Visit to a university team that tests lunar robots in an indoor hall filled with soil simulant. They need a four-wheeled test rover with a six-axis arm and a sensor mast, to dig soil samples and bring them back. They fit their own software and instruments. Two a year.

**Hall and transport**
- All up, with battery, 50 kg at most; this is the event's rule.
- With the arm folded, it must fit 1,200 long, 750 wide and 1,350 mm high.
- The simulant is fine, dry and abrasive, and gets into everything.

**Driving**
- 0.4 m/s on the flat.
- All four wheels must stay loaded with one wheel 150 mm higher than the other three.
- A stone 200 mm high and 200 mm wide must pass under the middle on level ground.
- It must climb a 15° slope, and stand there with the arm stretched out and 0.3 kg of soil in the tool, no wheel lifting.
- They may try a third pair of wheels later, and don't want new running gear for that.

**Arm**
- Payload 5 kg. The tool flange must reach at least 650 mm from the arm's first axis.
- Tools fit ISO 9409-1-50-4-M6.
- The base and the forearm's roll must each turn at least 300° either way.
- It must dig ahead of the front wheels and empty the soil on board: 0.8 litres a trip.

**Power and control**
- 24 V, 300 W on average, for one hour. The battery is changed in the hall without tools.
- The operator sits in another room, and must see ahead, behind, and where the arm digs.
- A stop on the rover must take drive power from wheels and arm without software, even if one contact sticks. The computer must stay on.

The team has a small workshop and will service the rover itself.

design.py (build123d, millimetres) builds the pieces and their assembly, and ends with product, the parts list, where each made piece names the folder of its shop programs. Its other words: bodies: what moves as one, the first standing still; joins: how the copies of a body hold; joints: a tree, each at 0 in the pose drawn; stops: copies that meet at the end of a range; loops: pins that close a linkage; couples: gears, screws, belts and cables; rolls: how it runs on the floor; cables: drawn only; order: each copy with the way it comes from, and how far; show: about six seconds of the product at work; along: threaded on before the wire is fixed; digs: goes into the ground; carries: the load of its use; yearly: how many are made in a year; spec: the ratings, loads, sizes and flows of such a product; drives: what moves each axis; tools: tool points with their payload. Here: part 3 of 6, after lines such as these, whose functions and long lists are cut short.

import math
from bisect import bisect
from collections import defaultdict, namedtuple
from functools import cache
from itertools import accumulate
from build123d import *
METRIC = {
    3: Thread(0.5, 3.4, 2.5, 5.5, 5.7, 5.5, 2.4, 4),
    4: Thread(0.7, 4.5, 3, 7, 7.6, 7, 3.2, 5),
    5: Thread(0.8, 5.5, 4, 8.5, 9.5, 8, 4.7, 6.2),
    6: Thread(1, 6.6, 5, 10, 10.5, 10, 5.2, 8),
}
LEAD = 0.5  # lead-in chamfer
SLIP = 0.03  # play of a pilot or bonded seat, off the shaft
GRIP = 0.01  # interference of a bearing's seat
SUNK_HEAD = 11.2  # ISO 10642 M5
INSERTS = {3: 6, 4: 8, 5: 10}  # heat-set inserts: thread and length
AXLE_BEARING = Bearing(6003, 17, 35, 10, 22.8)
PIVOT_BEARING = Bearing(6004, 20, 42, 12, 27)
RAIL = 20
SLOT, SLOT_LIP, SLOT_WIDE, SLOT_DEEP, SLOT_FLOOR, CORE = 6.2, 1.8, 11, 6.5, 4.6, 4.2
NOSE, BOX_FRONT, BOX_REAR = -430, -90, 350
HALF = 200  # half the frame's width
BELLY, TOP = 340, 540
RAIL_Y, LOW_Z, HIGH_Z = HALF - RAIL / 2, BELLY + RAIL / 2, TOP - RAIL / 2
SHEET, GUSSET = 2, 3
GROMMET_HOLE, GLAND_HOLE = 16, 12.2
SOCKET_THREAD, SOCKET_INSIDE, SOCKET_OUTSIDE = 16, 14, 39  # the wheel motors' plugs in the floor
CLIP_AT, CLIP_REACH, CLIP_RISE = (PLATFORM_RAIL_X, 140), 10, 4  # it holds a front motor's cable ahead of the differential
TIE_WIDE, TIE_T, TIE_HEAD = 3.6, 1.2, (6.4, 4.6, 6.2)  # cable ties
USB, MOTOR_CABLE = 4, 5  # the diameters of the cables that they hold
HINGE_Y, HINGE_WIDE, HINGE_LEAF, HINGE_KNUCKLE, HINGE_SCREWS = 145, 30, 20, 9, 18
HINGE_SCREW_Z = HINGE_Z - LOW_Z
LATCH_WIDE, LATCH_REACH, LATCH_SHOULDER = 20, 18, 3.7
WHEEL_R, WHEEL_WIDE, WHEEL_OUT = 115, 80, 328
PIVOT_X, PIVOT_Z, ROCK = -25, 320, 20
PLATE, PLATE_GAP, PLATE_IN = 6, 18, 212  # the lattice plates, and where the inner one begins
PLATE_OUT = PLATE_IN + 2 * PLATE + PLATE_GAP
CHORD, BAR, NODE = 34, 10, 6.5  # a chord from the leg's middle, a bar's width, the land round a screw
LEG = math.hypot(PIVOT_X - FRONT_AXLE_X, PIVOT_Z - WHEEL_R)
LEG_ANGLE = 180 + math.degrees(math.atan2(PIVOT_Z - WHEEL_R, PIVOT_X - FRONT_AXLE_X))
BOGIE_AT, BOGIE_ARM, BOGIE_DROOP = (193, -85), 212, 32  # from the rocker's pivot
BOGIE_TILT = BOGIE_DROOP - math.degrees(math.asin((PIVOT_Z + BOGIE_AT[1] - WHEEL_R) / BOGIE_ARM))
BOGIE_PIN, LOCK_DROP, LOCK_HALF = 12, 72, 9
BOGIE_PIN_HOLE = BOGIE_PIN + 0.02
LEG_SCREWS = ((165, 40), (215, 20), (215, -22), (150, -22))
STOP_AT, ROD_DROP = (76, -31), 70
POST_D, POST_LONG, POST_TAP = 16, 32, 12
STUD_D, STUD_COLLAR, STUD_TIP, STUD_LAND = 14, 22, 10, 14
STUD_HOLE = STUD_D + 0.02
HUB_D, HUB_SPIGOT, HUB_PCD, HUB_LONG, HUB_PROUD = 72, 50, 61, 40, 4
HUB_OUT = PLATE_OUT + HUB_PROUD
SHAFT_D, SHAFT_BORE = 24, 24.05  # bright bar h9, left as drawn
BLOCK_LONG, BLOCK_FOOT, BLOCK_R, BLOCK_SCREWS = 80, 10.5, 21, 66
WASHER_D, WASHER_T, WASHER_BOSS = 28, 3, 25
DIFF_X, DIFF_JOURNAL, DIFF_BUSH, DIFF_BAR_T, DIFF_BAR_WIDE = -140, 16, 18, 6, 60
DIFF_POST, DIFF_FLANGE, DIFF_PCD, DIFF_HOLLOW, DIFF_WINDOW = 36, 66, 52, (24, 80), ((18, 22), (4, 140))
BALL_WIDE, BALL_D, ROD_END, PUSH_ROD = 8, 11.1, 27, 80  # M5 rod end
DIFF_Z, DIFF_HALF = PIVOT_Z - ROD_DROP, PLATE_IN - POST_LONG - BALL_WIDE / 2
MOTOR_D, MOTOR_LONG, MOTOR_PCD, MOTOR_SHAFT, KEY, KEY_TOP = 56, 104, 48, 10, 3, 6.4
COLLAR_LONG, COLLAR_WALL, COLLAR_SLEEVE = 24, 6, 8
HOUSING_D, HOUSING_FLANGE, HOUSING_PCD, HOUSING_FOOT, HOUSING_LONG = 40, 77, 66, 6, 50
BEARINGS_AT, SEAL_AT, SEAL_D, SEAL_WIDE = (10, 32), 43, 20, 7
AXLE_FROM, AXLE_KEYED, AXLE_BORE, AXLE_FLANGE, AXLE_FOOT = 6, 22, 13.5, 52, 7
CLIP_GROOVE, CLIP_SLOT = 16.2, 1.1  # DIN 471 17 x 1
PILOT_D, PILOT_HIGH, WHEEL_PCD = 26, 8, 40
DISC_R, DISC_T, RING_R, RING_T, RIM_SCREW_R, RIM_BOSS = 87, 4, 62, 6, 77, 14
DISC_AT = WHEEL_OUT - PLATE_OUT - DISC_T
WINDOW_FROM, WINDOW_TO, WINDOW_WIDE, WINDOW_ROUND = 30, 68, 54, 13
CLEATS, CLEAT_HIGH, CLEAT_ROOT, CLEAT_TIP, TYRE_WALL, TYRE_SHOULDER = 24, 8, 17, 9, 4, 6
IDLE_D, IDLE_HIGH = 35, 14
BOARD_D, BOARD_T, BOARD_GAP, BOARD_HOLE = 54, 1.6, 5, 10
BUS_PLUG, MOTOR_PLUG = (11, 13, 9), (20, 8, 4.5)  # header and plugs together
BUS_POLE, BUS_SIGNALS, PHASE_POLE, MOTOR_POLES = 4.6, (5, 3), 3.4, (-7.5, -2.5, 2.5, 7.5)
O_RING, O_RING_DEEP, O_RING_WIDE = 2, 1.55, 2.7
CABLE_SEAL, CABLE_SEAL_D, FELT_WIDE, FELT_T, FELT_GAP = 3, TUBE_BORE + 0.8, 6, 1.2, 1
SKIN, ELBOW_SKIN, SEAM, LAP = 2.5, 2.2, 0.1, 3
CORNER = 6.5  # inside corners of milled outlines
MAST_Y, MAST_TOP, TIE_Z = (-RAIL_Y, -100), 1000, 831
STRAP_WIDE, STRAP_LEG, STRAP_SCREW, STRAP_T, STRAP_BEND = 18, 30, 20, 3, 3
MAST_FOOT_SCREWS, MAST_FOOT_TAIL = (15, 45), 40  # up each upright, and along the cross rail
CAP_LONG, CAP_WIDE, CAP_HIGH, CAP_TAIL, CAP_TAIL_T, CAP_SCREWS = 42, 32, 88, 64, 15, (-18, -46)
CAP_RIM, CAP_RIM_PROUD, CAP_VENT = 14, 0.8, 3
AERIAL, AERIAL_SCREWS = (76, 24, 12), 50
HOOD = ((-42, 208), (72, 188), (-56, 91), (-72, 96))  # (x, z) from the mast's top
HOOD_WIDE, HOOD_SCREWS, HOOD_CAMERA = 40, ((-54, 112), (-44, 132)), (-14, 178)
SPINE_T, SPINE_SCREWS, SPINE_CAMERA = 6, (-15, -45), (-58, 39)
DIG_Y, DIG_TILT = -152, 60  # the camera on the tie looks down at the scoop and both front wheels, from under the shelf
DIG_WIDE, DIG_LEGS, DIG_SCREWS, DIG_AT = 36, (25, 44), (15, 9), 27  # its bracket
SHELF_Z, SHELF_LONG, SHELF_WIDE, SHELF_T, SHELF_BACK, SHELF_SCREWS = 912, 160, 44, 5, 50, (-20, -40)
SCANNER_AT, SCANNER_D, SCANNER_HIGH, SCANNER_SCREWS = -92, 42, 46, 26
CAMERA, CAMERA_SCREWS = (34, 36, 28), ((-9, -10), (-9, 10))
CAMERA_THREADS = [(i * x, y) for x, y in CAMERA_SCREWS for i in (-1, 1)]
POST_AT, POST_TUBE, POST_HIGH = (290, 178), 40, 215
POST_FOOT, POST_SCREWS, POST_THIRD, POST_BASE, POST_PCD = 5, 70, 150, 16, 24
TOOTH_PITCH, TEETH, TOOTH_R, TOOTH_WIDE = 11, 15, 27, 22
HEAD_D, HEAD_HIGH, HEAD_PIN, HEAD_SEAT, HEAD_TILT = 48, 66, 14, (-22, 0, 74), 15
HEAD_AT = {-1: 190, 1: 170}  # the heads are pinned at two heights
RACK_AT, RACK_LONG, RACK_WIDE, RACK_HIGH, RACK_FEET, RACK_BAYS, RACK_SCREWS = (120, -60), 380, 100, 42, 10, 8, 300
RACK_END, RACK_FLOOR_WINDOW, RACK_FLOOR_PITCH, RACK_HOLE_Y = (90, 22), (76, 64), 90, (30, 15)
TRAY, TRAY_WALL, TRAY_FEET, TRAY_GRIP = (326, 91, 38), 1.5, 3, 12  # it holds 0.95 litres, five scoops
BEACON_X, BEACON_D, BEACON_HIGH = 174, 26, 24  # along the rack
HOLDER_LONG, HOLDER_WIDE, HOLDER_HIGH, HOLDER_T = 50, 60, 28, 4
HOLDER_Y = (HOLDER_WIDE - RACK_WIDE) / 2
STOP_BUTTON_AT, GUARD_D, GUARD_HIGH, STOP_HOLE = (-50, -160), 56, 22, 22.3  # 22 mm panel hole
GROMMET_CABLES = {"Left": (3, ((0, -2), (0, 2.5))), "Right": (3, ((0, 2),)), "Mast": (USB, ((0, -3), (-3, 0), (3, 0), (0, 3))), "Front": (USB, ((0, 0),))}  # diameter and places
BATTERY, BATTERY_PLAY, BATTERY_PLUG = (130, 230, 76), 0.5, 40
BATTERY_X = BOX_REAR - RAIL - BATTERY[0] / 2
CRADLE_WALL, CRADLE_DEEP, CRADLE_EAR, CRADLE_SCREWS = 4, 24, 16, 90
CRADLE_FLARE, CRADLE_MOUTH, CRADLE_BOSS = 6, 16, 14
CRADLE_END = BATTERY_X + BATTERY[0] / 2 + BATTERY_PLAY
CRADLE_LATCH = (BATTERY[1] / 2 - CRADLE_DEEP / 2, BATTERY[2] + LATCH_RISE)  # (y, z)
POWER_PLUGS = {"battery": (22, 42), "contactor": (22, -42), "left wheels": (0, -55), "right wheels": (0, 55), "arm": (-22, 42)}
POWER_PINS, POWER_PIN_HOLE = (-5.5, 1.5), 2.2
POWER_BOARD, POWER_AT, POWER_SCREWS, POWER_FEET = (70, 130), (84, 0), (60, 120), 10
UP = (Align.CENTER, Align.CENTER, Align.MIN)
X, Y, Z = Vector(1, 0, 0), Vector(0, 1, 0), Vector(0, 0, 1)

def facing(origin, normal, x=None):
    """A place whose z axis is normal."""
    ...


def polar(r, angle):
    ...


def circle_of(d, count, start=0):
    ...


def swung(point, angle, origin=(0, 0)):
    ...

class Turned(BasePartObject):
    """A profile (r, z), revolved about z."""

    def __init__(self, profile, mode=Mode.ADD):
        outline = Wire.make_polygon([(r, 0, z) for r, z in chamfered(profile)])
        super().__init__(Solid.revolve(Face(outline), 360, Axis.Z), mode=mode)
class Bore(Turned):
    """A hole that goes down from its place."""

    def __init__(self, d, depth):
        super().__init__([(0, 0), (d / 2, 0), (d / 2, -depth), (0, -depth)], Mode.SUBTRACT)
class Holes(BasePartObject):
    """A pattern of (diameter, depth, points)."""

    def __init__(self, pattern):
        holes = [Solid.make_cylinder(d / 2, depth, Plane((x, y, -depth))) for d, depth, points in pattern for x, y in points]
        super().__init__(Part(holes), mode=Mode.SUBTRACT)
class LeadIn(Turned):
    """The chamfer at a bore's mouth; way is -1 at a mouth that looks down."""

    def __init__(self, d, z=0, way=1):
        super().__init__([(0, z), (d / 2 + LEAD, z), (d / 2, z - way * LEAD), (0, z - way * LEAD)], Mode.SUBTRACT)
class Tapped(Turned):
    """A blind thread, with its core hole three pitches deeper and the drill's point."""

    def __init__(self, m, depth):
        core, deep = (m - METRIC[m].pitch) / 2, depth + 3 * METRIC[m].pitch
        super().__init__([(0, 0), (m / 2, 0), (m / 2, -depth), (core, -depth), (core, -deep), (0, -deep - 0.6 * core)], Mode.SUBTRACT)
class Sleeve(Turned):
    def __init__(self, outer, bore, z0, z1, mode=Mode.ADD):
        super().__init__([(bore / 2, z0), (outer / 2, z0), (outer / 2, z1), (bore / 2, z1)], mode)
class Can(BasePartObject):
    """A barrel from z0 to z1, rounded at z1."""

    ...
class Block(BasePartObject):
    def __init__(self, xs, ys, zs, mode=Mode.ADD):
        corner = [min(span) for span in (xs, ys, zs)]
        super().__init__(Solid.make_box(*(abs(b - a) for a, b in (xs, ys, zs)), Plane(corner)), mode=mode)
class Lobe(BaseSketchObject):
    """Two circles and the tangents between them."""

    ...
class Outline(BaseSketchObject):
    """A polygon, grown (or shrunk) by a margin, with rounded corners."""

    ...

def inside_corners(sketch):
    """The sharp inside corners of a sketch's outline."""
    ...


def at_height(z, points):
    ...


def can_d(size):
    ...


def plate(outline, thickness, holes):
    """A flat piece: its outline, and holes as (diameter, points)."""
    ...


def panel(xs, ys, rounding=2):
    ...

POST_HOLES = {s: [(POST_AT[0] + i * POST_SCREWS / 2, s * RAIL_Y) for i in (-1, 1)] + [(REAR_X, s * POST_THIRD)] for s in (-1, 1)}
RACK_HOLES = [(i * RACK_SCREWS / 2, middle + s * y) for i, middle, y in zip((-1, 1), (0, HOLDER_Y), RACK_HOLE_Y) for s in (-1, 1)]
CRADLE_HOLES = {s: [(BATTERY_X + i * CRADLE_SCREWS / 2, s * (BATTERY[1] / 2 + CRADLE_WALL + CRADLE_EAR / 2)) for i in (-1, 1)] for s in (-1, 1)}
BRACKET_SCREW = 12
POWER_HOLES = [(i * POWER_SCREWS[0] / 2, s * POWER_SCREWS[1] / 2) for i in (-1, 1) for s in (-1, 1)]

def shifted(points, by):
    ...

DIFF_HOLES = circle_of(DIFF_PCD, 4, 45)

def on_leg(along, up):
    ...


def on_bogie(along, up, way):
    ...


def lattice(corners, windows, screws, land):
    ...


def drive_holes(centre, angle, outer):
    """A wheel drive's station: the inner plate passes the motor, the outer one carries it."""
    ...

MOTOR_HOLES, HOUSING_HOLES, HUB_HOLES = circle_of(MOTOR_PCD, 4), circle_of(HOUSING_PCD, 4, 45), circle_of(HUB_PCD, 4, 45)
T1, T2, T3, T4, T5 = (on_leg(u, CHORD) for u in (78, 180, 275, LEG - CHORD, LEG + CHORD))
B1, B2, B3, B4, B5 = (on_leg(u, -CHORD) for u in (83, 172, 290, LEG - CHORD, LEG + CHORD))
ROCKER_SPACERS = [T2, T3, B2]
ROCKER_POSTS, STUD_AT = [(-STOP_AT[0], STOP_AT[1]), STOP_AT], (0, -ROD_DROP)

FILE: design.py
def make_rocker_plate(outer):
    crown, _, _, heel = LEG_SCREWS
    corners = [T5, on_leg(0, CHORD), *LEG_SCREWS, STOP_AT, STUD_AT, B1, B5]
    windows = [(T1, B1, B2), (T1, T2, B2), (T2, T3, B2), (T3, B2, B3), (T3, T4, B3), (T4, B3, B4), (T1, (-30, 21), (-36, -28)), ((32, 32), crown, STOP_AT), (crown, STOP_AT, heel)]
    holes = [(METRIC[5].clear if outer else 5, [*ROCKER_SPACERS, *LEG_SCREWS, *HUB_HOLES]), (METRIC[6].clear, ROCKER_POSTS), (STUD_HOLE, [STUD_AT]), (HUB_SPIGOT + 0.2, [(0, 0)])]
    with BuildSketch() as outline:
        add(lattice(corners, windows, ROCKER_POSTS, POST_D / 2 + 1))
        with Locations(STUD_AT):
            Circle(STUD_LAND)
    return plate(outline.sketch, PLATE, holes + drive_holes(on_leg(LEG, 0), LEG_ANGLE, outer))


BOGIE_KNEE = 85
BOGIE_SPACERS = [p for way in (-1, 1) for p in (on_bogie(115, CHORD, way), (way * BOGIE_KNEE, -LOCK_DROP))]
LOCK_HOLES = [(way * LOCK_HALF, -LOCK_DROP) for way in (-1, 1)]


def make_bogie_plate(outer):
    half, windows, holes = {}, [], []
    for way in (-1, 1):
        a, c, d, e = (on_bogie(u, CHORD, way) for u in (5, 115, BOGIE_ARM - CHORD, BOGIE_ARM + CHORD))
        f, g, knee = on_bogie(BOGIE_ARM + CHORD, -CHORD, way), on_bogie(BOGIE_ARM - CHORD, -CHORD, way), (way * BOGIE_KNEE, -LOCK_DROP)
        half[way] = [a, e, f, g, knee]
        shoulder, hip = on_bogie(20, CHORD, way), (way * 16, -26)
        windows += [(shoulder, c, knee), (shoulder, knee, hip), ((way * 12, -26), knee, (way * 12, -LOCK_DROP + 2)), (c, d, knee), (d, g, knee)]
        holes += drive_holes(on_bogie(BOGIE_ARM, 0, way), -way * BOGIE_DROOP, outer)
    holes += [(METRIC[5].clear if outer else 5, BOGIE_SPACERS + LOCK_HOLES), (BOGIE_PIN_HOLE, [(0, 0)])]
    return plate(lattice(half[1] + half[-1][::-1], windows, BOGIE_SPACERS, NODE - 1), PLATE, holes)


def make_rocker_leg():
    """The rocker's rear end: it carries the bogie's pin, and its toe locks the bogie."""
    crown, shoulder, elbow, heel = LEG_SCREWS
    at = lambda x, z: swung((x, z), BOGIE_TILT, BOGIE_AT)
    with BuildSketch() as outline:
        Outline([crown, shoulder, elbow, at(14, 0), at(3, -34), at(3, -56), at(LOCK_HALF + 2, -LOCK_DROP - 1), at(-LOCK_HALF - 2, -LOCK_DROP - 1), at(-3, -56), at(-3, -34), at(-16, 0), at(-40, 25), heel], NODE, NODE)
        Outline([(170, 26), (204, 12), (204, -24), at(0, 22), (164, -24)], 0, CORNER, Mode.SUBTRACT)
    return plate(outline.sketch, PLATE_GAP, [(METRIC[5].clear, [*LEG_SCREWS, *[at(*p) for p in LOCK_HOLES]]), (BOGIE_PIN_HOLE, [BOGIE_AT])])


def bogie_pin_profile():
    return [(0, 0), (BOGIE_PIN / 2 - 0.005, 0, LEAD), (BOGIE_PIN / 2 - 0.005, PLATE_OUT - PLATE_IN - 0.2, LEAD), (0, PLATE_OUT - PLATE_IN - 0.2)]


def make_bogie_pin():
    with BuildPart() as pin:
        Turned(bogie_pin_profile())
        Sleeve(6, 0, 0, PLATE_OUT - PLATE_IN, Mode.SUBTRACT)
    return pin.part


def pivot_washer_profile():
    bore = METRIC[6].clear / 2
    return [(bore, 0), (WASHER_BOSS / 2, 0), (WASHER_BOSS / 2, 0.8), (WASHER_D / 2, 0.8), (WASHER_D / 2, WASHER_T, LEAD), (bore, WASHER_T)]


def make_pivot_washer():
    with BuildPart() as washer:
        Turned(pivot_washer_profile())
    return washer.part


def rocker_hub_profile():
    """z = 0 is the rocker's outer face."""
    seat, spigot, wide, land = (PIVOT_BEARING.outer - GRIP) / 2, HUB_SPIGOT / 2, PIVOT_BEARING.width, PIVOT_BEARING.outer / 2 - 2.5
    back = HUB_PROUD - HUB_LONG
    return [
        (seat, back, LEAD), (spigot, back, LEAD), (spigot, -PLATE - PLATE_GAP), (HUB_D / 2, -PLATE - PLATE_GAP, LEAD), (HUB_D / 2, -PLATE, LEAD), (spigot, -PLATE),
        (spigot, HUB_PROUD, LEAD), (seat, HUB_PROUD, LEAD), (seat, HUB_PROUD - wide), (land, HUB_PROUD - wide), (land, back + wide), (seat, back + wide),
    ]

SPACER_LONG = {PIVOT_BEARING: HUB_LONG - 2 * PIVOT_BEARING.width, AXLE_BEARING: BEARINGS_AT[1] - BEARINGS_AT[0] - AXLE_BEARING.width}


def bearing_spacer_profile(size):
    bore, ring, rib, long = size.bore / 2 + 0.2, int(size.ring - 0.5) / 2, size.outer / 2 - 3, SPACER_LONG[size]
    return [(bore, 0, LEAD), (ring, 0), (ring, 2), (rib, 2, LEAD), (rib, long - 2, LEAD), (ring, long - 2), (ring, long), (bore, long, LEAD)]


def make_bearing_spacer(size):
    """It lies between two inner rings, so that no fitting or clamping force passes the balls; its rib centres it until the shaft is in."""
    with BuildPart() as spacer:
        Turned(bearing_spacer_profile(size))
    return spacer.part


def make_rocker_hub():
    with BuildPart() as hub:
        Turned(rocker_hub_profile())
        with at_height(-PLATE, HUB_HOLES):
            Bore(METRIC[5].clear, PLATE_GAP)
    return hub.part


SHAFT_END, END_TAP = HUB_OUT - 0.3, 14


def pivot_shaft_profile():
    """The inner rings stand still: they slide on, and the end screws clamp them against the shoulders."""
    r, journal, shoulder = SHAFT_D / 2, (PIVOT_BEARING.bore - GRIP) / 2, HUB_OUT - HUB_LONG
    half = [(r, shoulder, 0.3), (journal, shoulder), (journal, SHAFT_END, LEAD), (0, SHAFT_END)]
    return [(p[0], -p[1], *p[2:]) for p in half[::-1]] + half


def make_pivot_shaft():
    with BuildPart() as shaft:
        Turned(pivot_shaft_profile())
        with Locations(facing((0, 0, -SHAFT_END), -Z), (0, 0, SHAFT_END)):
            Tapped(6, END_TAP)
    return shaft.part


def make_pivot_block():
    top = BELLY - PIVOT_Z
    with BuildPart() as block:
        with BuildSketch() as outline:
            Outline([(-BLOCK_LONG / 2, top), (-BLOCK_LONG / 2, top - BLOCK_FOOT), (-BLOCK_R, top - BLOCK_FOOT), (-BLOCK_R, -BLOCK_R),
                     (BLOCK_R, -BLOCK_R), (BLOCK_R, top - BLOCK_FOOT), (BLOCK_LONG / 2, top - BLOCK_FOOT), (BLOCK_LONG / 2, top)])
            fillet(inside_corners(outline), CORNER)
            fillet(outline.vertices().group_by(Axis.Y)[0], BLOCK_R - 7)
            Circle(SHAFT_BORE / 2, mode=Mode.SUBTRACT)
        extrude(amount=RAIL)
        LeadIn(SHAFT_BORE, RAIL)
        LeadIn(SHAFT_BORE, way=-1)
        with Locations(*[facing((i * BLOCK_SCREWS / 2, top, RAIL / 2), Y) for i in (-1, 1)]):
            Bore(METRIC[5].clear, BLOCK_FOOT)
        with Locations(facing((0, -BLOCK_R, RAIL / 2), -Y)):
            Bore(6, BLOCK_R)
    return block.part


def rocker_post_profile():
    return [(0, 0), (POST_D / 2, 0, LEAD), (POST_D / 2, POST_LONG, 3), (0, POST_LONG)]


def make_rocker_post():
    """It meets a stop buffer."""
    with BuildPart() as post:
        Turned(rocker_post_profile())
        with Locations(facing((0, 0, 0), -Z)):
            Tapped(6, POST_TAP)
    return post.part


STUD_END = PLATE_IN - PLATE_OUT + 0.3


def rod_stud_profile():
    shank = STUD_D / 2 - 0.005
    return [(0, STUD_END), (shank, STUD_END, LEAD), (shank, 0), (STUD_COLLAR / 2, 0, LEAD), (STUD_COLLAR / 2, PLATE), (STUD_TIP / 2, POST_LONG), (0, POST_LONG)]


def make_rod_stud():
    """It carries a rod's ball. Its shank lies in reamed holes of both plates, which take the moment; its screw only keeps it in."""
    with BuildPart() as stud:
        Turned(rod_stud_profile())
        with Locations(facing((0, 0, STUD_END), -Z)):
            Tapped(6, POST_TAP)
        with Locations((0, 0, POST_LONG)):
            Tapped(5, POST_TAP - 2)
    return stud.part


DIFF_DROP = BELLY + RAIL - DIFF_Z  # from the platform down to the rods
DIFF_STACK = BALL_WIDE / 2 + DIFF_BAR_T + 1
DIFF_PLAY = 0.4  # of the bars along their post


def differential_post_profile():
    journal, shoulder, end = DIFF_JOURNAL / 2 - 0.025, DIFF_DROP - DIFF_STACK - DIFF_PLAY, DIFF_DROP + DIFF_STACK
    d, deep = DIFF_HOLLOW
    return [(0, deep + 0.3 * d), (d / 2, deep), (d / 2, 0), (DIFF_FLANGE / 2, 0, LEAD), (DIFF_FLANGE / 2, 8, LEAD), (DIFF_POST / 2, 8, 2), (DIFF_POST / 2, shoulder, LEAD), (journal, shoulder), (journal, end, LEAD), (0, end)]


def make_differential_post():
    with BuildPart() as post:
        Turned(differential_post_profile())
        with at_height(8, DIFF_HOLES):
            Bore(METRIC[5].clear, 8)
        with Locations((0, 0, DIFF_DROP + DIFF_STACK)):
            Tapped(6, END_TAP)
    return post.part


def make_differential_bar():
    with BuildSketch() as outline:
        Outline([(-8, -DIFF_HALF - 8), (8, -DIFF_HALF - 8), (DIFF_BAR_WIDE / 2, 0), (8, DIFF_HALF + 8), (-8, DIFF_HALF + 8), (-DIFF_BAR_WIDE / 2, 0)], 0, 7)
        with PolarLocations(0, 2):
            Outline([*DIFF_WINDOW, *[(-x, y) for x, y in DIFF_WINDOW[::-1]]], 0, 3.5, Mode.SUBTRACT)
    return plate(outline.sketch, DIFF_BAR_T, [(DIFF_BUSH, [(0, 0)]), (5.1, [(0, -DIFF_HALF), (0, DIFF_HALF)])])


# ================================================================ Wheels
def drive_housing_profile():
    seat, land, inner, outer = (AXLE_BEARING.outer - GRIP) / 2, AXLE_BEARING.outer / 2 - 2.5, BEARINGS_AT[0] + AXLE_BEARING.width, BEARINGS_AT[1]
    return [
        (seat, 0, LEAD), (HOUSING_FLANGE / 2, 0, LEAD), (HOUSING_FLANGE / 2, HOUSING_FOOT, LEAD), (HOUSING_D / 2, HOUSING_FOOT), (HOUSING_D / 2, HOUSING_LONG, LEAD),
        (seat, HOUSING_LONG, LEAD), (seat, outer), (land, outer), (land, inner), (seat, inner),
    ]


def make_drive_housing():
    with BuildPart() as housing:
        Turned(drive_housing_profile())
        with Locations((0, 0, HOUSING_FOOT)):
            Holes([(METRIC[4].clear, HOUSING_FOOT, HOUSING_HOLES), (7.5, HOUSING_FOOT, MOTOR_HOLES)])  # the motor's screw heads lie in the larger holes
    return housing.part


WHEEL_HOLES, RIM_HOLES, SPARE_HOLES = circle_of(WHEEL_PCD, 6, 30), circle_of(2 * RIM_SCREW_R, 6), circle_of(2 * RIM_SCREW_R, 6, 30)


def axle_profile(stock=0):
    """stock: left on the journal and on the seal's track, which are ground."""
    journal, seal, shoulder, end = (AXLE_BEARING.bore + GRIP) / 2 + stock, SEAL_D / 2 + stock, BEARINGS_AT[1] + AXLE_BEARING.width, DISC_AT + PILOT_HIGH
    return [
        (MOTOR_SHAFT / 2, AXLE_FROM), (journal, AXLE_FROM, LEAD), (journal, shoulder), (seal, shoulder, LEAD), (seal, DISC_AT - AXLE_FOOT, 2), (AXLE_FLANGE / 2, DISC_AT - AXLE_FOOT, LEAD),
        (AXLE_FLANGE / 2, DISC_AT, LEAD), (PILOT_D / 2, DISC_AT), (PILOT_D / 2, end, 1), (AXLE_BORE / 2, end), (AXLE_BORE / 2, AXLE_FROM + AXLE_KEYED + 1), (MOTOR_SHAFT / 2, AXLE_FROM + AXLE_KEYED),
    ]


def make_axle():
    with BuildPart() as axle:
        Turned(axle_profile())
        Sleeve(SEAL_D, CLIP_GROOVE, BEARINGS_AT[0] - CLIP_SLOT, BEARINGS_AT[0], Mode.SUBTRACT)
        Block((0, KEY_TOP), (-KEY / 2, KEY / 2), (0, AXLE_FROM + AXLE_KEYED + 2), Mode.SUBTRACT)
        with at_height(DISC_AT, WHEEL_HOLES):
            Bore(4, AXLE_FOOT)
    return axle.part


def idle_hub_profile():
    r, back = IDLE_D / 2, -PLATE - HOUSING_FOOT
    return [(r - 7, back), (MOTOR_D / 2, back, LEAD), (MOTOR_D / 2, -PLATE, LEAD), (r, -PLATE), (r, IDLE_HIGH, LEAD), (r - 3, IDLE_HIGH, LEAD), (r - 3, IDLE_HIGH - 5), (r - 7, IDLE_HIGH - 5)]


def make_idle_hub():
    with BuildPart() as hub:
        Turned(idle_hub_profile())
        with at_height(-PLATE, MOTOR_HOLES):
            Bore(4, HOUSING_FOOT)
    return hub.part


COLLAR_HOLES = [(i * CHORD, k * CHORD) for i in (-1, 1) for k in (-1, 1)]


def make_motor_collar():
    """It guards the motor against stones; its screws bear on sleeves."""
    with BuildSketch() as outline:
        Circle(MOTOR_D / 2 + COLLAR_WALL)
        for corner in COLLAR_HOLES:
            Lobe((0, 0), MOTOR_D / 2 - 4, corner, NODE)
        fillet(inside_corners(outline), 8)
    return plate(outline.sketch, COLLAR_LONG, [(MOTOR_D + 0.6, [(0, 0)]), (COLLAR_SLEEVE + 0.3, COLLAR_HOLES)])


def make_wheel_disc():
    with BuildSketch() as outline:
        Circle(DISC_R)
        with PolarLocations(0, 6):
            Outline([(WINDOW_FROM, -8), (WINDOW_TO - 8, -WINDOW_WIDE / 2), (WINDOW_TO + 1, 0), (WINDOW_TO - 8, WINDOW_WIDE / 2), (WINDOW_FROM, 8)], 0, WINDOW_ROUND, Mode.SUBTRACT)
    return plate(outline.sketch, DISC_T, [(PILOT_D + 0.2, [(0, 0)]), (METRIC[4].clear, WHEEL_HOLES + SPARE_HOLES), (METRIC[5].clear, RIM_HOLES)])


def make_wheel_ring():
    with BuildSketch() as outline:
        Circle(DISC_R)
    return plate(outline.sketch, RING_T, [(2 * RING_R, [(0, 0)]), (5, RIM_HOLES)])


RING_AT = DISC_AT + DISC_T - WHEEL_WIDE + 1.5


def make_tyre():
    outside = DISC_AT + DISC_T
    inside, middle, tread, bead, seat, back = outside - WHEEL_WIDE, outside - WHEEL_WIDE / 2, WHEEL_R - CLEAT_HIGH, RIM_SCREW_R - RIM_BOSS / 2 - 1, DISC_R + 0.4, RING_AT + RING_T
    with BuildPart() as tyre:
        for row, reach in enumerate((-WHEEL_WIDE / 2, WHEEL_WIDE / 2)):
            with BuildSketch(Plane.XY.offset(middle)):
                with PolarLocations(0, CLEATS, row * 180 / CLEATS):
                    Outline([(tread - 2, -CLEAT_ROOT / 2), (WHEEL_R + 1, -CLEAT_TIP / 2), (WHEEL_R + 1, CLEAT_TIP / 2), (tread - 2, CLEAT_ROOT / 2)])
            extrude(amount=reach)
        Turned([(bead, inside), (tread - 1, inside), (WHEEL_R, inside + TYRE_SHOULDER), (WHEEL_R, outside - TYRE_SHOULDER), (tread - 1, outside), (bead, outside)], Mode.INTERSECT)
        Turned([
            (bead, back), (seat, back), (seat, inside), (tread, inside, 1), (tread, outside, 1), (seat, outside), (seat, DISC_AT), (bead, DISC_AT), (bead, DISC_AT - TYRE_WALL),
            (seat + 2, DISC_AT - TYRE_WALL), (seat + 6, outside - TYRE_WALL), (tread - TYRE_WALL, outside - TYRE_WALL, 3), (tread - TYRE_WALL, inside + TYRE_WALL, 3),
            (seat + 6, inside + TYRE_WALL), (seat + 2, back + TYRE_WALL), (bead, back + TYRE_WALL),
        ])
        with Locations(*RIM_HOLES):
            Sleeve(RIM_BOSS, 0, back + 1, DISC_AT - 1)
        with at_height(DISC_AT, RIM_HOLES):
            Bore(METRIC[5].clear + 0.1, WHEEL_WIDE)
    return tyre.part


# ================================================================ Mast and deck
MAST_FOOT_HOLES = [(y, BELLY + RAIL + z) for y in MAST_Y for z in MAST_FOOT_SCREWS] + [(y, LOW_Z) for y in (MAST_Y[0] + RAIL, MAST_Y[1] - RAIL / 2, MAST_Y[1] + MAST_FOOT_TAIL - RAIL / 2)]


def make_mast_foot():
    """It ties both uprights to the front cross rail."""
    with BuildSketch() as outline:
        add(panel((-HALF, MAST_Y[1] + MAST_FOOT_TAIL), (BELLY, BELLY + RAIL)))
        for y in MAST_Y:
            add(panel((y - RAIL / 2, y + RAIL / 2), (BELLY, BELLY + RAIL + MAST_FOOT_SCREWS[1] + RAIL / 2)))
        fillet(inside_corners(outline), 12)
    return plate(outline.sketch, GUSSET, [(METRIC[5].clear, MAST_FOOT_HOLES)])


AERIAL_PLACE, AERIAL_HOLES = facing((CAP_LONG - RAIL / 2 - SKIN, 0, CAP_HIGH / 2), -X, Z), circle_of(AERIAL_SCREWS, 2)


def make_mast_cap():
    """It houses the radio's aerial; its tail is screwed to the upright."""
    h = RAIL / 2
    with BuildPart() as cap:
        Block((-h, CAP_LONG - h), (-CAP_WIDE / 2, CAP_WIDE / 2), (0, CAP_HIGH))
        Block((h, h + CAP_TAIL_T), (-h - 2, h + 2), (-CAP_TAIL, 0))
        fillet(cap.edges().filter_by(Axis.Z), 2)
        with BuildSketch(Plane.XY.offset(CAP_HIGH)):
            with Locations(((CAP_LONG + CAP_RIM_PROUD) / 2 - h, 0)):
                RectangleRounded(CAP_LONG + CAP_RIM_PROUD, CAP_WIDE + 2 * CAP_RIM_PROUD, 2)
        extrude(amount=-CAP_RIM)
        Block((-h, CAP_LONG - h - SKIN), (SKIN - CAP_WIDE / 2, CAP_WIDE / 2 - SKIN), (SKIN, CAP_HIGH - SKIN), Mode.SUBTRACT)
        with Locations(facing((CAP_LONG / 2 - h, -CAP_WIDE / 2 - CAP_RIM_PROUD, CAP_HIGH - CAP_RIM / 2), -Y)):
            Bore(CAP_VENT, SKIN + CAP_RIM_PROUD)
        with Locations(*[facing((h + CAP_TAIL_T, 0, z), X) for z in CAP_SCREWS]):
            Bore(METRIC[5].clear + 0.1, CAP_TAIL_T)
        with Locations(AERIAL_PLACE):
            Holes([(METRIC[3].clear, SKIN, AERIAL_HOLES)])
    return cap.part


def make_mast_spine():
    with BuildSketch() as outline:
        Outline([(9, -55), (9, -3), (-13, -3), (-13, 88), (-34, 142), (-52, 142), (-66, 104), (-40, 84), (-40, 56), (-76, 56), (-76, 22), (-34, 14), (-9, -55)], 0, 3)
    return plate(outline.sketch, SPINE_T, [(METRIC[5].clear, [(0, z) for z in SPINE_SCREWS]), (METRIC[4].clear, HOOD_SCREWS), (METRIC[3].clear, shifted(CAMERA_SCREWS, SPINE_CAMERA))])


DIG_SEAT, DIG_HOLES = Rot(0, -DIG_TILT, 0) * Pos(-DIG_AT, 0), [(DIG_SCREWS[0], s * DIG_SCREWS[1]) for s in (-1, 1)]


def make_camera_bracket():
    """A bent strip under the mast's tie; the camera lies on its sloping leg."""
    with BuildPart() as bracket:
        with BuildSketch(Plane.XZ) as side:
            tip, down = Vector(polar(-DIG_LEGS[1], DIG_TILT)), Vector(polar(STRAP_T, DIG_TILT - 90))
            knee = (STRAP_T * math.tan(math.radians(DIG_TILT / 2)), -STRAP_T)
            Outline([(DIG_LEGS[0], 0), (0, 0), tip, tip + down, knee, (DIG_LEGS[0], -STRAP_T)])
            fillet(side.vertices().sort_by_distance((0, 0))[0], STRAP_BEND + STRAP_T)
            fillet(side.vertices().sort_by_distance(knee)[0], STRAP_BEND)
        extrude(amount=DIG_WIDE / 2, both=True)
        with Locations(*DIG_HOLES):
            Bore(METRIC[5].clear, STRAP_T)
        with Locations(DIG_SEAT):
            Holes([(METRIC[3].clear, STRAP_T, CAMERA_SCREWS)])
    return bracket.part


def make_mast_hood():
    """A wedge, open to the front, that shades the upper camera."""
    with BuildPart() as hood:
        with BuildSketch():
            Outline(HOOD, 0, 2)
        extrude(amount=HOOD_WIDE)
        with BuildSketch(Plane.XY.offset(SKIN)):
            brow, tail, heel, toe = (Vector(p) for p in HOOD)
            Outline([brow + (brow - tail) * 0.1, tail, heel, toe + (toe - heel) * 0.7], -SKIN)
        extrude(amount=HOOD_WIDE - 2 * SKIN, mode=Mode.SUBTRACT)
        with Locations((0, 0, SKIN)):
            Holes([(METRIC[4].clear, SKIN, HOOD_SCREWS), (METRIC[3].clear, SKIN, shifted(CAMERA_SCREWS, HOOD_CAMERA))])
    return hood.part


SCANNER_HOLES = [(i * SCANNER_SCREWS / 2, 0) for i in (-1, 1)]


def make_mast_shelf():
    with BuildPart() as shelf:
        with BuildSketch():
            Outline([(0, -SHELF_WIDE / 2), (0, SHELF_WIDE / 2), (-SHELF_LONG, SHELF_WIDE / 2), (-SHELF_LONG, -SHELF_WIDE / 2)], 0, 2)
        extrude(amount=-SHELF_T)
        Block((-SHELF_T, 0), (-RAIL / 2 - 4, RAIL / 2 + 4), (-SHELF_BACK, -1))
        with BuildSketch(*[Plane.XZ.offset(y) for y in (-RAIL / 2 - 4, RAIL / 2 + 1)]):
            Outline([(-1, -1), (-1, -SHELF_BACK), (-SHELF_T, -SHELF_BACK), (-0.75 * SHELF_LONG, -SHELF_T), (-0.75 * SHELF_LONG, -1)])
        extrude(amount=3)
        with Locations(*[facing((0, 0, z), X) for z in SHELF_SCREWS]):
            Bore(METRIC[5].clear + 0.1, SHELF_T)
        with Locations(*shifted(SCANNER_HOLES, (SCANNER_AT, 0))):
            Bore(METRIC[3].clear, SHELF_T)
    return shelf.part


POST_INSERTS = circle_of(POST_PCD, 3, 90)


def make_post_foot(way):
    """It sits on the deck's rear corner, and is screwed to both rails there."""
    x, y, front = *POST_AT, POST_AT[0] - POST_SCREWS / 2 - 12
    corners = [(front, HALF), (BOX_REAR, HALF), (BOX_REAR, POST_THIRD - 10), (BOX_REAR - RAIL - 2, POST_THIRD - 10), (x - 18, y - 26), (front, HALF - RAIL)]
    with BuildPart() as foot:
        with BuildSketch():
            Outline([(u, way * v) for u, v in corners], 0, 4)
        extrude(amount=POST_FOOT)
        with at_height(POST_FOOT, POST_HOLES[way]):
            Bore(METRIC[5].clear, POST_FOOT)
        with Locations(*[facing((x + u, way * (y + v), 0), -Z) for u, v in POST_INSERTS]):
            CounterSinkHole(METRIC[5].clear / 2, SUNK_HEAD / 2, POST_FOOT, 90)
    return foot.part


def make_camera_post():
    """A tube with a toothed rib before and behind, on a solid base."""
    root = POST_TUBE / 2 - 2
    with BuildPart() as post:
        teeth = [(r, POST_FOOT + (k + f) * TOOTH_PITCH) for k in range(TEETH) for r, f in ((root + 3, 0), (TOOTH_R, 0.4), (TOOTH_R, 0.6))]
        top = POST_FOOT + TEETH * TOOTH_PITCH
        Turned([(0, POST_FOOT), *teeth, (root + 3, top), (0, top)])
        Block((-POST_TUBE, POST_TUBE), (-TOOTH_WIDE / 2, TOOTH_WIDE / 2), (0, POST_HIGH), Mode.INTERSECT)
        Sleeve(POST_TUBE, 0, POST_FOOT, POST_HIGH)
        Sleeve(POST_TUBE - 6, 0, POST_FOOT + POST_BASE, POST_HIGH, Mode.SUBTRACT)
        with Locations(*POST_INSERTS):
            Sleeve(6, 0, POST_FOOT, POST_FOOT + INSERTS[5] + 2, Mode.SUBTRACT)
        with Locations(*[facing((0, 0, z + HEAD_PIN), Y) for z in HEAD_AT.values()]):
            Sleeve(10, 0, -root, root)  # it bears the screw's pull
            Sleeve(METRIC[4].clear, 0, -POST_TUBE, POST_TUBE, Mode.SUBTRACT)
    return post.part


HEAD_CAMERA = Pos(*HEAD_SEAT) * Rot(0, HEAD_TILT, 0)
HEAD_FLATS = HEAD_D - 4


def make_post_head():
    with BuildPart() as head:
        Can(HEAD_D, 0, HEAD_HIGH, 4)
        with Locations(HEAD_CAMERA):
            Block((-CAMERA[0] / 2, CAMERA[0] / 2), (-CAMERA[1] / 2 + 2, CAMERA[1] / 2 - 2), (-5, 0))
            Block((0, CAMERA[0] / 2), (-10, 10), (-12, 0))
            with Locations(*CAMERA_SCREWS):
                Bore(METRIC[3].clear, 5)
        Sleeve(POST_TUBE + 0.5, 0, 0, HEAD_HIGH - 4, Mode.SUBTRACT)
        with Locations(*[facing((0, s * HEAD_D, HEAD_PIN), Y * s) for s in (-1, 1)]):
            Bore(10, HEAD_D - HEAD_FLATS / 2)
            Bore(METRIC[4].clear, HEAD_D)
    return head.part


RACK_BEND, RACK_BAY = 2, (RACK_LONG - 6) / RACK_BAYS
RACK_STEP = math.floor(RACK_LONG / 2 - RACK_BAY)  # the far side ends here
RACK_WINDOW, RACK_WINDOWS = (RACK_BAY - 6, RACK_HIGH - 16), [((k - (RACK_BAYS - 1) / 2) * RACK_BAY, RACK_HIGH / 2 + 3) for k in range(RACK_BAYS)]


def make_deck_rack():
    """A channel with ladder sides, which takes the sample tray between its end wall and the beacon's spacers. Its last bay is as narrow as the beacon's holder."""
    with BuildPart() as rack:
        with BuildSketch(Plane.YZ):
            for wall, mode in ((0, Mode.ADD), (SHEET, Mode.SUBTRACT)):
                with Locations((0, wall)):
                    RectangleRounded(RACK_WIDE - 2 * wall, 3 * RACK_HIGH, RACK_BEND + SHEET - wall, align=(Align.CENTER, Align.MIN), mode=mode)
            Rectangle(2 * RACK_WIDE, 2 * RACK_HIGH, mode=Mode.INTERSECT)
        extrude(amount=RACK_LONG / 2, both=True)
        with BuildSketch(Plane.XZ):
            with Locations(*RACK_WINDOWS):
                RectangleRounded(*RACK_WINDOW, 2)
        extrude(amount=RACK_WIDE, both=True, mode=Mode.SUBTRACT)
        with BuildSketch(Plane.XZ):
            for wall, mode in ((0, Mode.ADD), (SHEET, Mode.SUBTRACT)):
                with Locations((wall - RACK_LONG / 2 - RACK_BEND - SHEET, wall)):
                    RectangleRounded(RACK_HIGH, 2 * RACK_HIGH, RACK_BEND + SHEET - wall, align=(Align.MIN, Align.MIN), mode=mode)
            with Locations((-RACK_LONG / 2, 0)):
                Rectangle(RACK_HIGH, RACK_END[1], align=(Align.MAX, Align.MIN), mode=Mode.INTERSECT)
        extrude(amount=RACK_END[0] / 2, both=True)
        Block((RACK_STEP, RACK_LONG), (HOLDER_Y + HOLDER_WIDE / 2, RACK_WIDE), (0, RACK_HIGH), Mode.SUBTRACT)
        with BuildSketch():
            with GridLocations(RACK_FLOOR_PITCH, 0, 3, 1):
                RectangleRounded(*RACK_FLOOR_WINDOW, 8)
        extrude(amount=SHEET, mode=Mode.SUBTRACT)
        with at_height(SHEET, RACK_HOLES):
            Bore(METRIC[4].clear, SHEET)
    return rack.part


def make_sample_tray():
    """Its runners lift it over the rack's screw heads; it is lifted out by the grip at its front end."""
    long, wide, high = TRAY
    with BuildPart() as tray:
        Block((0, long), (-wide / 2, wide / 2), (0, high))
        fillet(tray.edges().filter_by(Axis.Z), 3)
        Block((0, long), (4 - wide / 2, wide / 2 - 4), (0, TRAY_FEET), Mode.SUBTRACT)
        with BuildSketch(Plane.XY.offset(TRAY_FEET + TRAY_WALL)):
            with Locations((long / 2, 0)):
                RectangleRounded(long - 2 * TRAY_WALL, wide - 2 * TRAY_WALL, 2)
        extrude(amount=high, mode=Mode.SUBTRACT)
        Block((0, 2 * TRAY_WALL), (-TRAY_GRIP, TRAY_GRIP), (TRAY_FEET, high + TRAY_GRIP))
    return tray.part


def make_beacon_holder():
    """It lies on the rack's rear end; its cheeks guard the beacon."""
    half, end = HOLDER_WIDE / 2, RACK_LONG / 2
    with BuildPart() as holder:
        with BuildSketch(Plane.YZ.offset(end)):
            Outline([(-half, 0), (half, 0), (half, HOLDER_HIGH), (half - HOLDER_T, HOLDER_HIGH), (half - HOLDER_T, HOLDER_T), (HOLDER_T - half, HOLDER_T), (HOLDER_T - half, HOLDER_HIGH), (-half, HOLDER_HIGH)], 0, 1)
        extrude(amount=-HOLDER_LONG)
        with BuildSketch(Plane.XZ):
            with Locations((BEACON_X - 4, HOLDER_HIGH / 2 + 1)):
                RectangleRounded(BEACON_D, HOLDER_HIGH / 2, 3)
        extrude(amount=half, both=True, mode=Mode.SUBTRACT)
        with at_height(HOLDER_T, [(BEACON_X, 0), *shifted(RACK_HOLES[2:], (0, -HOLDER_Y))]):
            Bore(METRIC[4].clear, HOLDER_T)
    return holder.part


def make_stop_guard():
    """A low collar: the head stands above it even when pressed, free for the palm and for the twist that releases it."""
    with BuildPart() as guard:
        Can(GUARD_D, 0, GUARD_HIGH, 2.5)
        Sleeve(GUARD_D - 8, 0, GUSSET, GUARD_HIGH, Mode.SUBTRACT)
        Sleeve(STOP_HOLE, 0, 0, GUSSET, Mode.SUBTRACT)
    return guard.part


def make_battery_cradle(way):
    """A channel over one end of the battery, which slides in from the door through its flared mouth; a turn button keeps it in."""
    end, high, front, throat = BATTERY[1] / 2, BATTERY[2] + BATTERY_PLAY, BATTERY_X - BATTERY[0] / 2 - BATTERY_PLAY, CRADLE_END - CRADLE_MOUTH
    plan = lambda x, near, far: [(x, way * near), (x, way * far), (throat, way * far), (CRADLE_END, way * (far + CRADLE_FLARE)), (CRADLE_END, way * near)]
    with BuildPart() as cradle:
        with BuildSketch():
            Outline(plan(front - CRADLE_WALL, end - CRADLE_DEEP, end + CRADLE_WALL))
        extrude(amount=high + CRADLE_WALL)
        Block((front - CRADLE_WALL, CRADLE_END), (way * end, way * (end + CRADLE_WALL + CRADLE_EAR)), (0, CRADLE_WALL))
        with BuildSketch():
            Outline(plan(front, 0, end + BATTERY_PLAY))
        extrude(amount=high, mode=Mode.SUBTRACT)
        with BuildSketch(Plane.XZ):
            Outline([(CRADLE_END, high), (CRADLE_END, high + 2), (CRADLE_END - 6, high)])
        extrude(amount=-way * (end + BATTERY_PLAY), mode=Mode.SUBTRACT)
        y, z = way * CRADLE_LATCH[0], CRADLE_LATCH[1]
        Block((throat, CRADLE_END), (y - CRADLE_BOSS / 2, y + CRADLE_BOSS / 2), (high + CRADLE_WALL, z + CRADLE_BOSS / 2))
        with Locations(facing((CRADLE_END, y, z), X)):
            Bore(5, INSERTS[4] + 2)
        with at_height(CRADLE_WALL, CRADLE_HOLES[way]):
            Bore(METRIC[4].clear, CRADLE_WALL)
    return cradle.part


def make_power_board():
    pins = [(x + pin, y) for x, y in POWER_PLUGS.values() for pin in POWER_PINS]
    return plate(panel((-POWER_BOARD[0] / 2, POWER_BOARD[0] / 2), (-POWER_BOARD[1] / 2, POWER_BOARD[1] / 2)), BOARD_T, [(3.2, POWER_HOLES), (POWER_PIN_HOLE, pins)])


# ================================================================ Bought parts
def make_screw(kind, m, length):
    size = METRIC[m]
    high = m if kind == "ISO4762" else 0.55 * m
    head = [(size.cap / 2, 0), (size.cap / 2, high, m / 12)] if kind == "ISO4762" else [(size.button / 2, 0), (size.button / 2, 0.15 * high), (0.43 * size.button, 0.55 * high), (0.25 * size.button, high)]
    with BuildPart() as screw:
        Turned([(0, -length), (m / 2, -length, m / 9), (m / 2, 0), *head, (0, high)])
        with BuildSketch(Plane.XY.offset(high)):
            RegularPolygon((size.key if kind == "ISO4762" else 0.62 * m) / 2, 6, major_radius=False)
        extrude(amount=-0.55 * high, mode=Mode.SUBTRACT)
    return screw.part


def make_sunk_screw(length):
    """M5; z = 0 is the top of its head."""
    with BuildPart() as screw:
        Turned([(0, -length), (2.5, -length, 0.5), (2.5, 2.5 - SUNK_HEAD / 2), (SUNK_HEAD / 2, 0), (0, 0)])
        with BuildSketch():
            RegularPolygon(1.5, 6, major_radius=False)
        extrude(amount=-1.9, mode=Mode.SUBTRACT)
    return screw.part


def make_nut(m, flats, high, locked=0):
    with BuildPart() as nut:
        with BuildSketch():
            RegularPolygon(flats / 2, 6, major_radius=False)
            Circle(m / 2, mode=Mode.SUBTRACT)
        extrude(amount=high)
        if locked:
            Turned([(m / 2, high), (0.47 * flats, high), (0.47 * flats, locked, 0.4), (m / 2, locked)])
    return nut.part


def make_lock_nut(m):
    return make_nut(m, METRIC[m].flats, METRIC[m].nut, METRIC[m].locked)


def make_cable_tie(wide, high):
    """Drawn round a bar and its cables, which run along z."""
    with BuildPart() as tie:
        with BuildSketch():
            RectangleRounded(wide + 2 * TIE_T, high + 2 * TIE_T, TIE_T)
            Rectangle(wide, high, mode=Mode.SUBTRACT)
        extrude(amount=TIE_WIDE / 2, both=True)
        with Locations((wide / 2 + TIE_HEAD[1] / 2, 0, 0)):
            Box(TIE_HEAD[1], TIE_HEAD[0], TIE_HEAD[2])
    return tie.part


def make_ring(outer, bore, high):
    """A washer, spacer, sleeve or rod."""
    with BuildPart() as ring:
        Sleeve(outer, bore, *sorted((0, high)))
    return ring.part


def make_o_ring(size):
    with BuildPart() as ring:
        Torus((can_d(size) + O_RING) / 2, O_RING / 2)
    return ring.part


def make_felt(size):
    """A strip round a joint, which the skin or the ring over it squeezes."""
    return make_ring(size.od + 2 * FELT_T, size.od + 0.04, -FELT_WIDE)

def make_bearing_ring(size, outer):
    seat, race, half = (size.outer / 2, size.ring / 2 + 0.1, 0.55) if outer else (size.bore / 2, size.ring / 2, 0.5)
    balls = [(race + rise, size.width / 2 + way * half) for rise, way in ((0, -1), (0.4, -1), (0.4, 1), (0, 1))]
    with BuildPart() as ring:
        Turned([(seat, 0, 0.3), (race, 0), *balls, (race, size.width), (seat, size.width, 0.3)])
    return ring.part


def make_dowel(d, long):
    with BuildPart() as dowel:
        Turned([(0, 0), (d / 2, 0, d / 10), (d / 2, long, d / 10), (0, long)])
    return dowel.part


NUT_TOP, NUT_BOTTOM = 1 - SLOT_LIP, -5.3


def make_slot_nut():
    """z = 0 is the profile's face. Its sprung ball keeps it where it is put."""
    flank = [(2.9, NUT_TOP), (2.9, -SLOT_LIP), (4.8, -SLOT_LIP), (4.8, -3.6), (3.1, NUT_BOTTOM)]
    with BuildPart() as nut:
        with BuildSketch(Plane.YZ.offset(-4.5)):
            Outline(flank + [(-y, z) for y, z in flank[::-1]])
        extrude(amount=12)
        with Locations((5, 0, 0)):
            Turned([(0, NUT_BOTTOM), (1.5, NUT_BOTTOM), (1.5, -SLOT_DEEP + 0.02, 0.9), (0, -SLOT_DEEP + 0.02)])
        Bore(5, SLOT_DEEP)
    return nut.part


def make_corner_bracket():
    with BuildPart() as bracket:
        with BuildSketch(Plane.XZ):
            Outline([(0, 0), (RAIL, 0), (RAIL, 3), (3, RAIL), (0, RAIL)])
        extrude(amount=8.5, both=True)
        Block((3, RAIL), (-6, 6), (3, RAIL), Mode.SUBTRACT)
        with Locations((BRACKET_SCREW, 0, 3), facing((3, 0, BRACKET_SCREW), X)):
            Bore(METRIC[5].clear, 3)
    return bracket.part


def make_hinge_leaf(moving):
    """The pin runs along y; the door's leaf stands up."""
    r, way, third = HINGE_KNUCKLE / 2, 1 if moving else -1, HINGE_WIDE / 6
    with BuildPart() as leaf:
        Block((-r, 2 - r), (-HINGE_WIDE / 2, HINGE_WIDE / 2), (way * (r + 0.3), way * HINGE_LEAF))
        for y0, y1 in [(0.1 - third, third - 0.1)] if moving else [(-HINGE_WIDE / 2, -third), (third, HINGE_WIDE / 2)]:
            with Locations(facing((0, 0, 0), Y)):
                Sleeve(HINGE_KNUCKLE - 0.2, 3.1 if moving else 0, y0, y1)
            Block((-r, 2 - r), (y0, y1), (way * 1, way * HINGE_LEAF))
        if not moving:
            with Locations(facing((0, 0, 0), Y)):
                Sleeve(3, 0, -third, third)
        with Locations(*[facing((2 - r, i * HINGE_SCREWS / 2, way * HINGE_SCREW_Z), X) for i in (-1, 1)]):
            Bore(METRIC[4 if moving else 5].clear, 2)
    return leaf.part


def make_shoulder_screw():
    with BuildPart() as screw:
        Turned([(0, -7), (2, -7, 0.4), (2, 0), (2.5, 0), (2.5, LATCH_SHOULDER), (4.5, LATCH_SHOULDER), (4.5, LATCH_SHOULDER + 3.5, 0.4), (0, LATCH_SHOULDER + 3.5)])
    return screw.part


def make_grommet(name):
    """It is pushed in by its tapered lip; z = 0 is the panel's face. Its membrane closes round each cable."""
    r, (d, cables) = GROMMET_HOLE / 2, GROMMET_CABLES[name]
    with BuildPart() as grommet:
        Turned([(0, 2), (r + 2.5, 2, 0.8), (r + 2.5, 0), (r, 0), (r, -SHEET), (r + 0.7, -SHEET), (r - 0.7, -SHEET - 3), (r - 2, -SHEET - 3), (r - 2, 1), (0, 1)])
        with at_height(2, cables):
            Bore(d, 1)
    return grommet.part


def make_gland():
    with BuildPart() as gland:
        Turned([(3.5, -8), (6, -8), (6, 0), (8, 0), (8, 3.5), (6, 3.5), (6, 5.5), (8.3, 5.5), (8.3, 22, 2), (3.5, 22)])
    return gland.part


def make_stud_unit(d, long, rounding):
    """A rubber buffer or a lamp, with its M5 stud."""
    with BuildPart() as unit:
        Can(d, 0, long, rounding)
        Sleeve(5, 0, -5.5, 0)
    return unit.part


def make_tapped_unit(d, long, rounding, m, holes):
    with BuildPart() as unit:
        Can(d, 0, long, rounding)
        with at_height(8, holes):
            Bore(m, 8)
    return unit.part


def make_aerial():
    with BuildPart() as aerial:
        Box(*AERIAL, align=UP)
        fillet(aerial.edges().filter_by(Axis.Z), 4)
        with at_height(8, AERIAL_HOLES):
            Bore(3, 8)
    return aerial.part


def make_camera():
    """It looks toward -x."""
    with BuildPart() as camera:
        Box(*CAMERA, align=UP)
        fillet(camera.edges(), 3)
        with Locations(facing((-CAMERA[0] / 2, 0, CAMERA[2] / 2), -X)):
            Can(16, 0, 6, 1)
        with at_height(6, CAMERA_THREADS):
            Bore(3, 6)
    return camera.part


def make_rod_end():
    with BuildPart() as eye:
        Sleeve(16, 0, -3, 3)
        Block((0, 13), (-4, 4), (-3, 3))
        with Locations(facing((ROD_END, 0, 0), X)):
            Sleeve(9, 0, 12 - ROD_END, 0)
            Bore(5, 12)
        Sphere(BALL_D / 2 + 0.03, mode=Mode.SUBTRACT)
    return eye.part


def make_rod_end_ball():
    with BuildPart() as ball:
        Sphere(BALL_D / 2)
        Sleeve(2 * BALL_D, 5, -BALL_WIDE / 2, BALL_WIDE / 2, Mode.INTERSECT)
    return ball.part


def make_flanged_bush():
    with BuildPart() as bush:
        Sleeve(DIFF_BUSH, DIFF_JOURNAL, -DIFF_BAR_T, 0)
        Sleeve(DIFF_BUSH + 6, DIFF_JOURNAL, 0, 1)
    return bush.part


def make_gear_motor():
    """z = 0 is the gearbox's face."""
    with BuildPart() as motor:
        Can(MOTOR_D, 0, -MOTOR_LONG, 2)
        Sleeve(AXLE_BEARING.outer - SLIP, 0, 0, PLATE + 2)
        Sleeve(MOTOR_D, MOTOR_D - 1, -59, -58, Mode.SUBTRACT)
        Sleeve(MOTOR_SHAFT + 0.05, 0, -15, PLATE + 2, Mode.SUBTRACT)
        Sleeve(20.2, 0, -15.05, -9.95, Mode.SUBTRACT)  # room for the planet carrier
        with Locations(*MOTOR_HOLES):
            Bore(4, 10)
    return motor.part


def make_gear_motor_shaft():
    with BuildPart() as shaft:
        Turned([(0, -15), ((MOTOR_SHAFT - SLIP) / 2, -15), ((MOTOR_SHAFT - SLIP) / 2, PLATE + AXLE_FROM + AXLE_KEYED, LEAD), (0, PLATE + AXLE_FROM + AXLE_KEYED)])
        Sleeve(20, 0, -15, -10)
        Block((0, KEY_TOP - 0.2), (0.01 - KEY / 2, KEY / 2 - 0.01), (PLATE + AXLE_FROM + 2, PLATE + AXLE_FROM + AXLE_KEYED - 2))
    return shaft.part


def make_circlip():
    with BuildPart() as clip:
        Sleeve(21, CLIP_GROOVE, -1, 0)
        Block((0, 12), (-1.5, 1.5), (-1, 0), Mode.SUBTRACT)
    return clip.part


def make_axle_plug():
    with BuildPart() as plug:
        Sleeve(AXLE_BORE + 0.3, 0, -8, 0)
        Can(AXLE_BORE + 3, 0, 1.5, 1)
    return plug.part


def make_connector(size):
    """A keyed plug in its upright socket."""
    wide, long, high = size
    with BuildPart() as connector:
        Box(*size, align=UP)
        with BuildSketch(Plane.XY.offset(high)):
            Rectangle(wide, long)
            Rectangle(wide - 1.6, long - 1.6, mode=Mode.SUBTRACT)
            with Locations((0, long / 2 - 0.4)):
                Rectangle(2, 0.8, mode=Mode.SUBTRACT)  # the key
        extrude(amount=-high / 3, mode=Mode.SUBTRACT)
    return connector.part


def make_bus_connector():
    """A header with two power plugs below and the signal plug above; they are pulled out toward +y."""
    wide, long, high = BUS_PLUG
    with BuildPart() as connector:
        Block((-wide / 2, wide / 2), (-long / 2, 1), (0, high))
        with Locations(*[facing((i * wide / 4, 0, wide / 4), Y) for i in (-1, 1)]):
            Can(BUS_POLE, 0, long / 2, 0.5)
        Block((-BUS_SIGNALS[0] / 2, BUS_SIGNALS[0] / 2), (0, long / 2), (high - 0.5 - BUS_SIGNALS[1], high - 0.5))
    return connector.part


def make_motor_connector():
    """A header at the board's rim, with three angled phase plugs and the brake's; they are pulled out toward +y, and their leads rise through the brake's notch."""
    wide, long, high = MOTOR_PLUG
    with BuildPart() as connector:
        Block((-wide / 2, wide / 2), (-long / 2, 1), (0, high))
        with Locations(*[(x, long / 4, 0.5) for x in MOTOR_POLES]):
            Box(PHASE_POLE, long / 2, high - 0.5, align=UP)
    return connector.part


def make_wheel_connector():
    """A panel socket with its plug; z = 0 bears on the panel."""
    r = SOCKET_THREAD / 2
    with BuildPart() as connector:
        Turned([(0, -SOCKET_INSIDE), (r, -SOCKET_INSIDE, 0.8), (r, 0), (10, 0), (10, 3), (r, 3), (r, 6), (9.3, 6, 0.5), (9.3, 18, 0.5), (r, 18), (r, 30), (5, SOCKET_OUTSIDE), (0, SOCKET_OUTSIDE)])
    return connector.part


def make_cable_clip():
    """A lined P-clip; its cable runs along x."""
    with BuildPart() as clip:
        Block((-6, 6), (-6, CLIP_REACH), (0, SHEET))
        with Locations(facing((0, CLIP_REACH, CLIP_RISE), X)):
            Sleeve(2 * CLIP_RISE - 0.1, 0, -6, 6)
            Sleeve(MOTOR_CABLE, 0, -6, 6, Mode.SUBTRACT)
        Sleeve(5.3, 0, 0, SHEET, Mode.SUBTRACT)
    return clip.part


def make_battery():
    with BuildPart() as battery:
        Box(*BATTERY, align=UP)
        fillet(battery.edges().filter_by(Axis.Y), 4)
    return battery.part
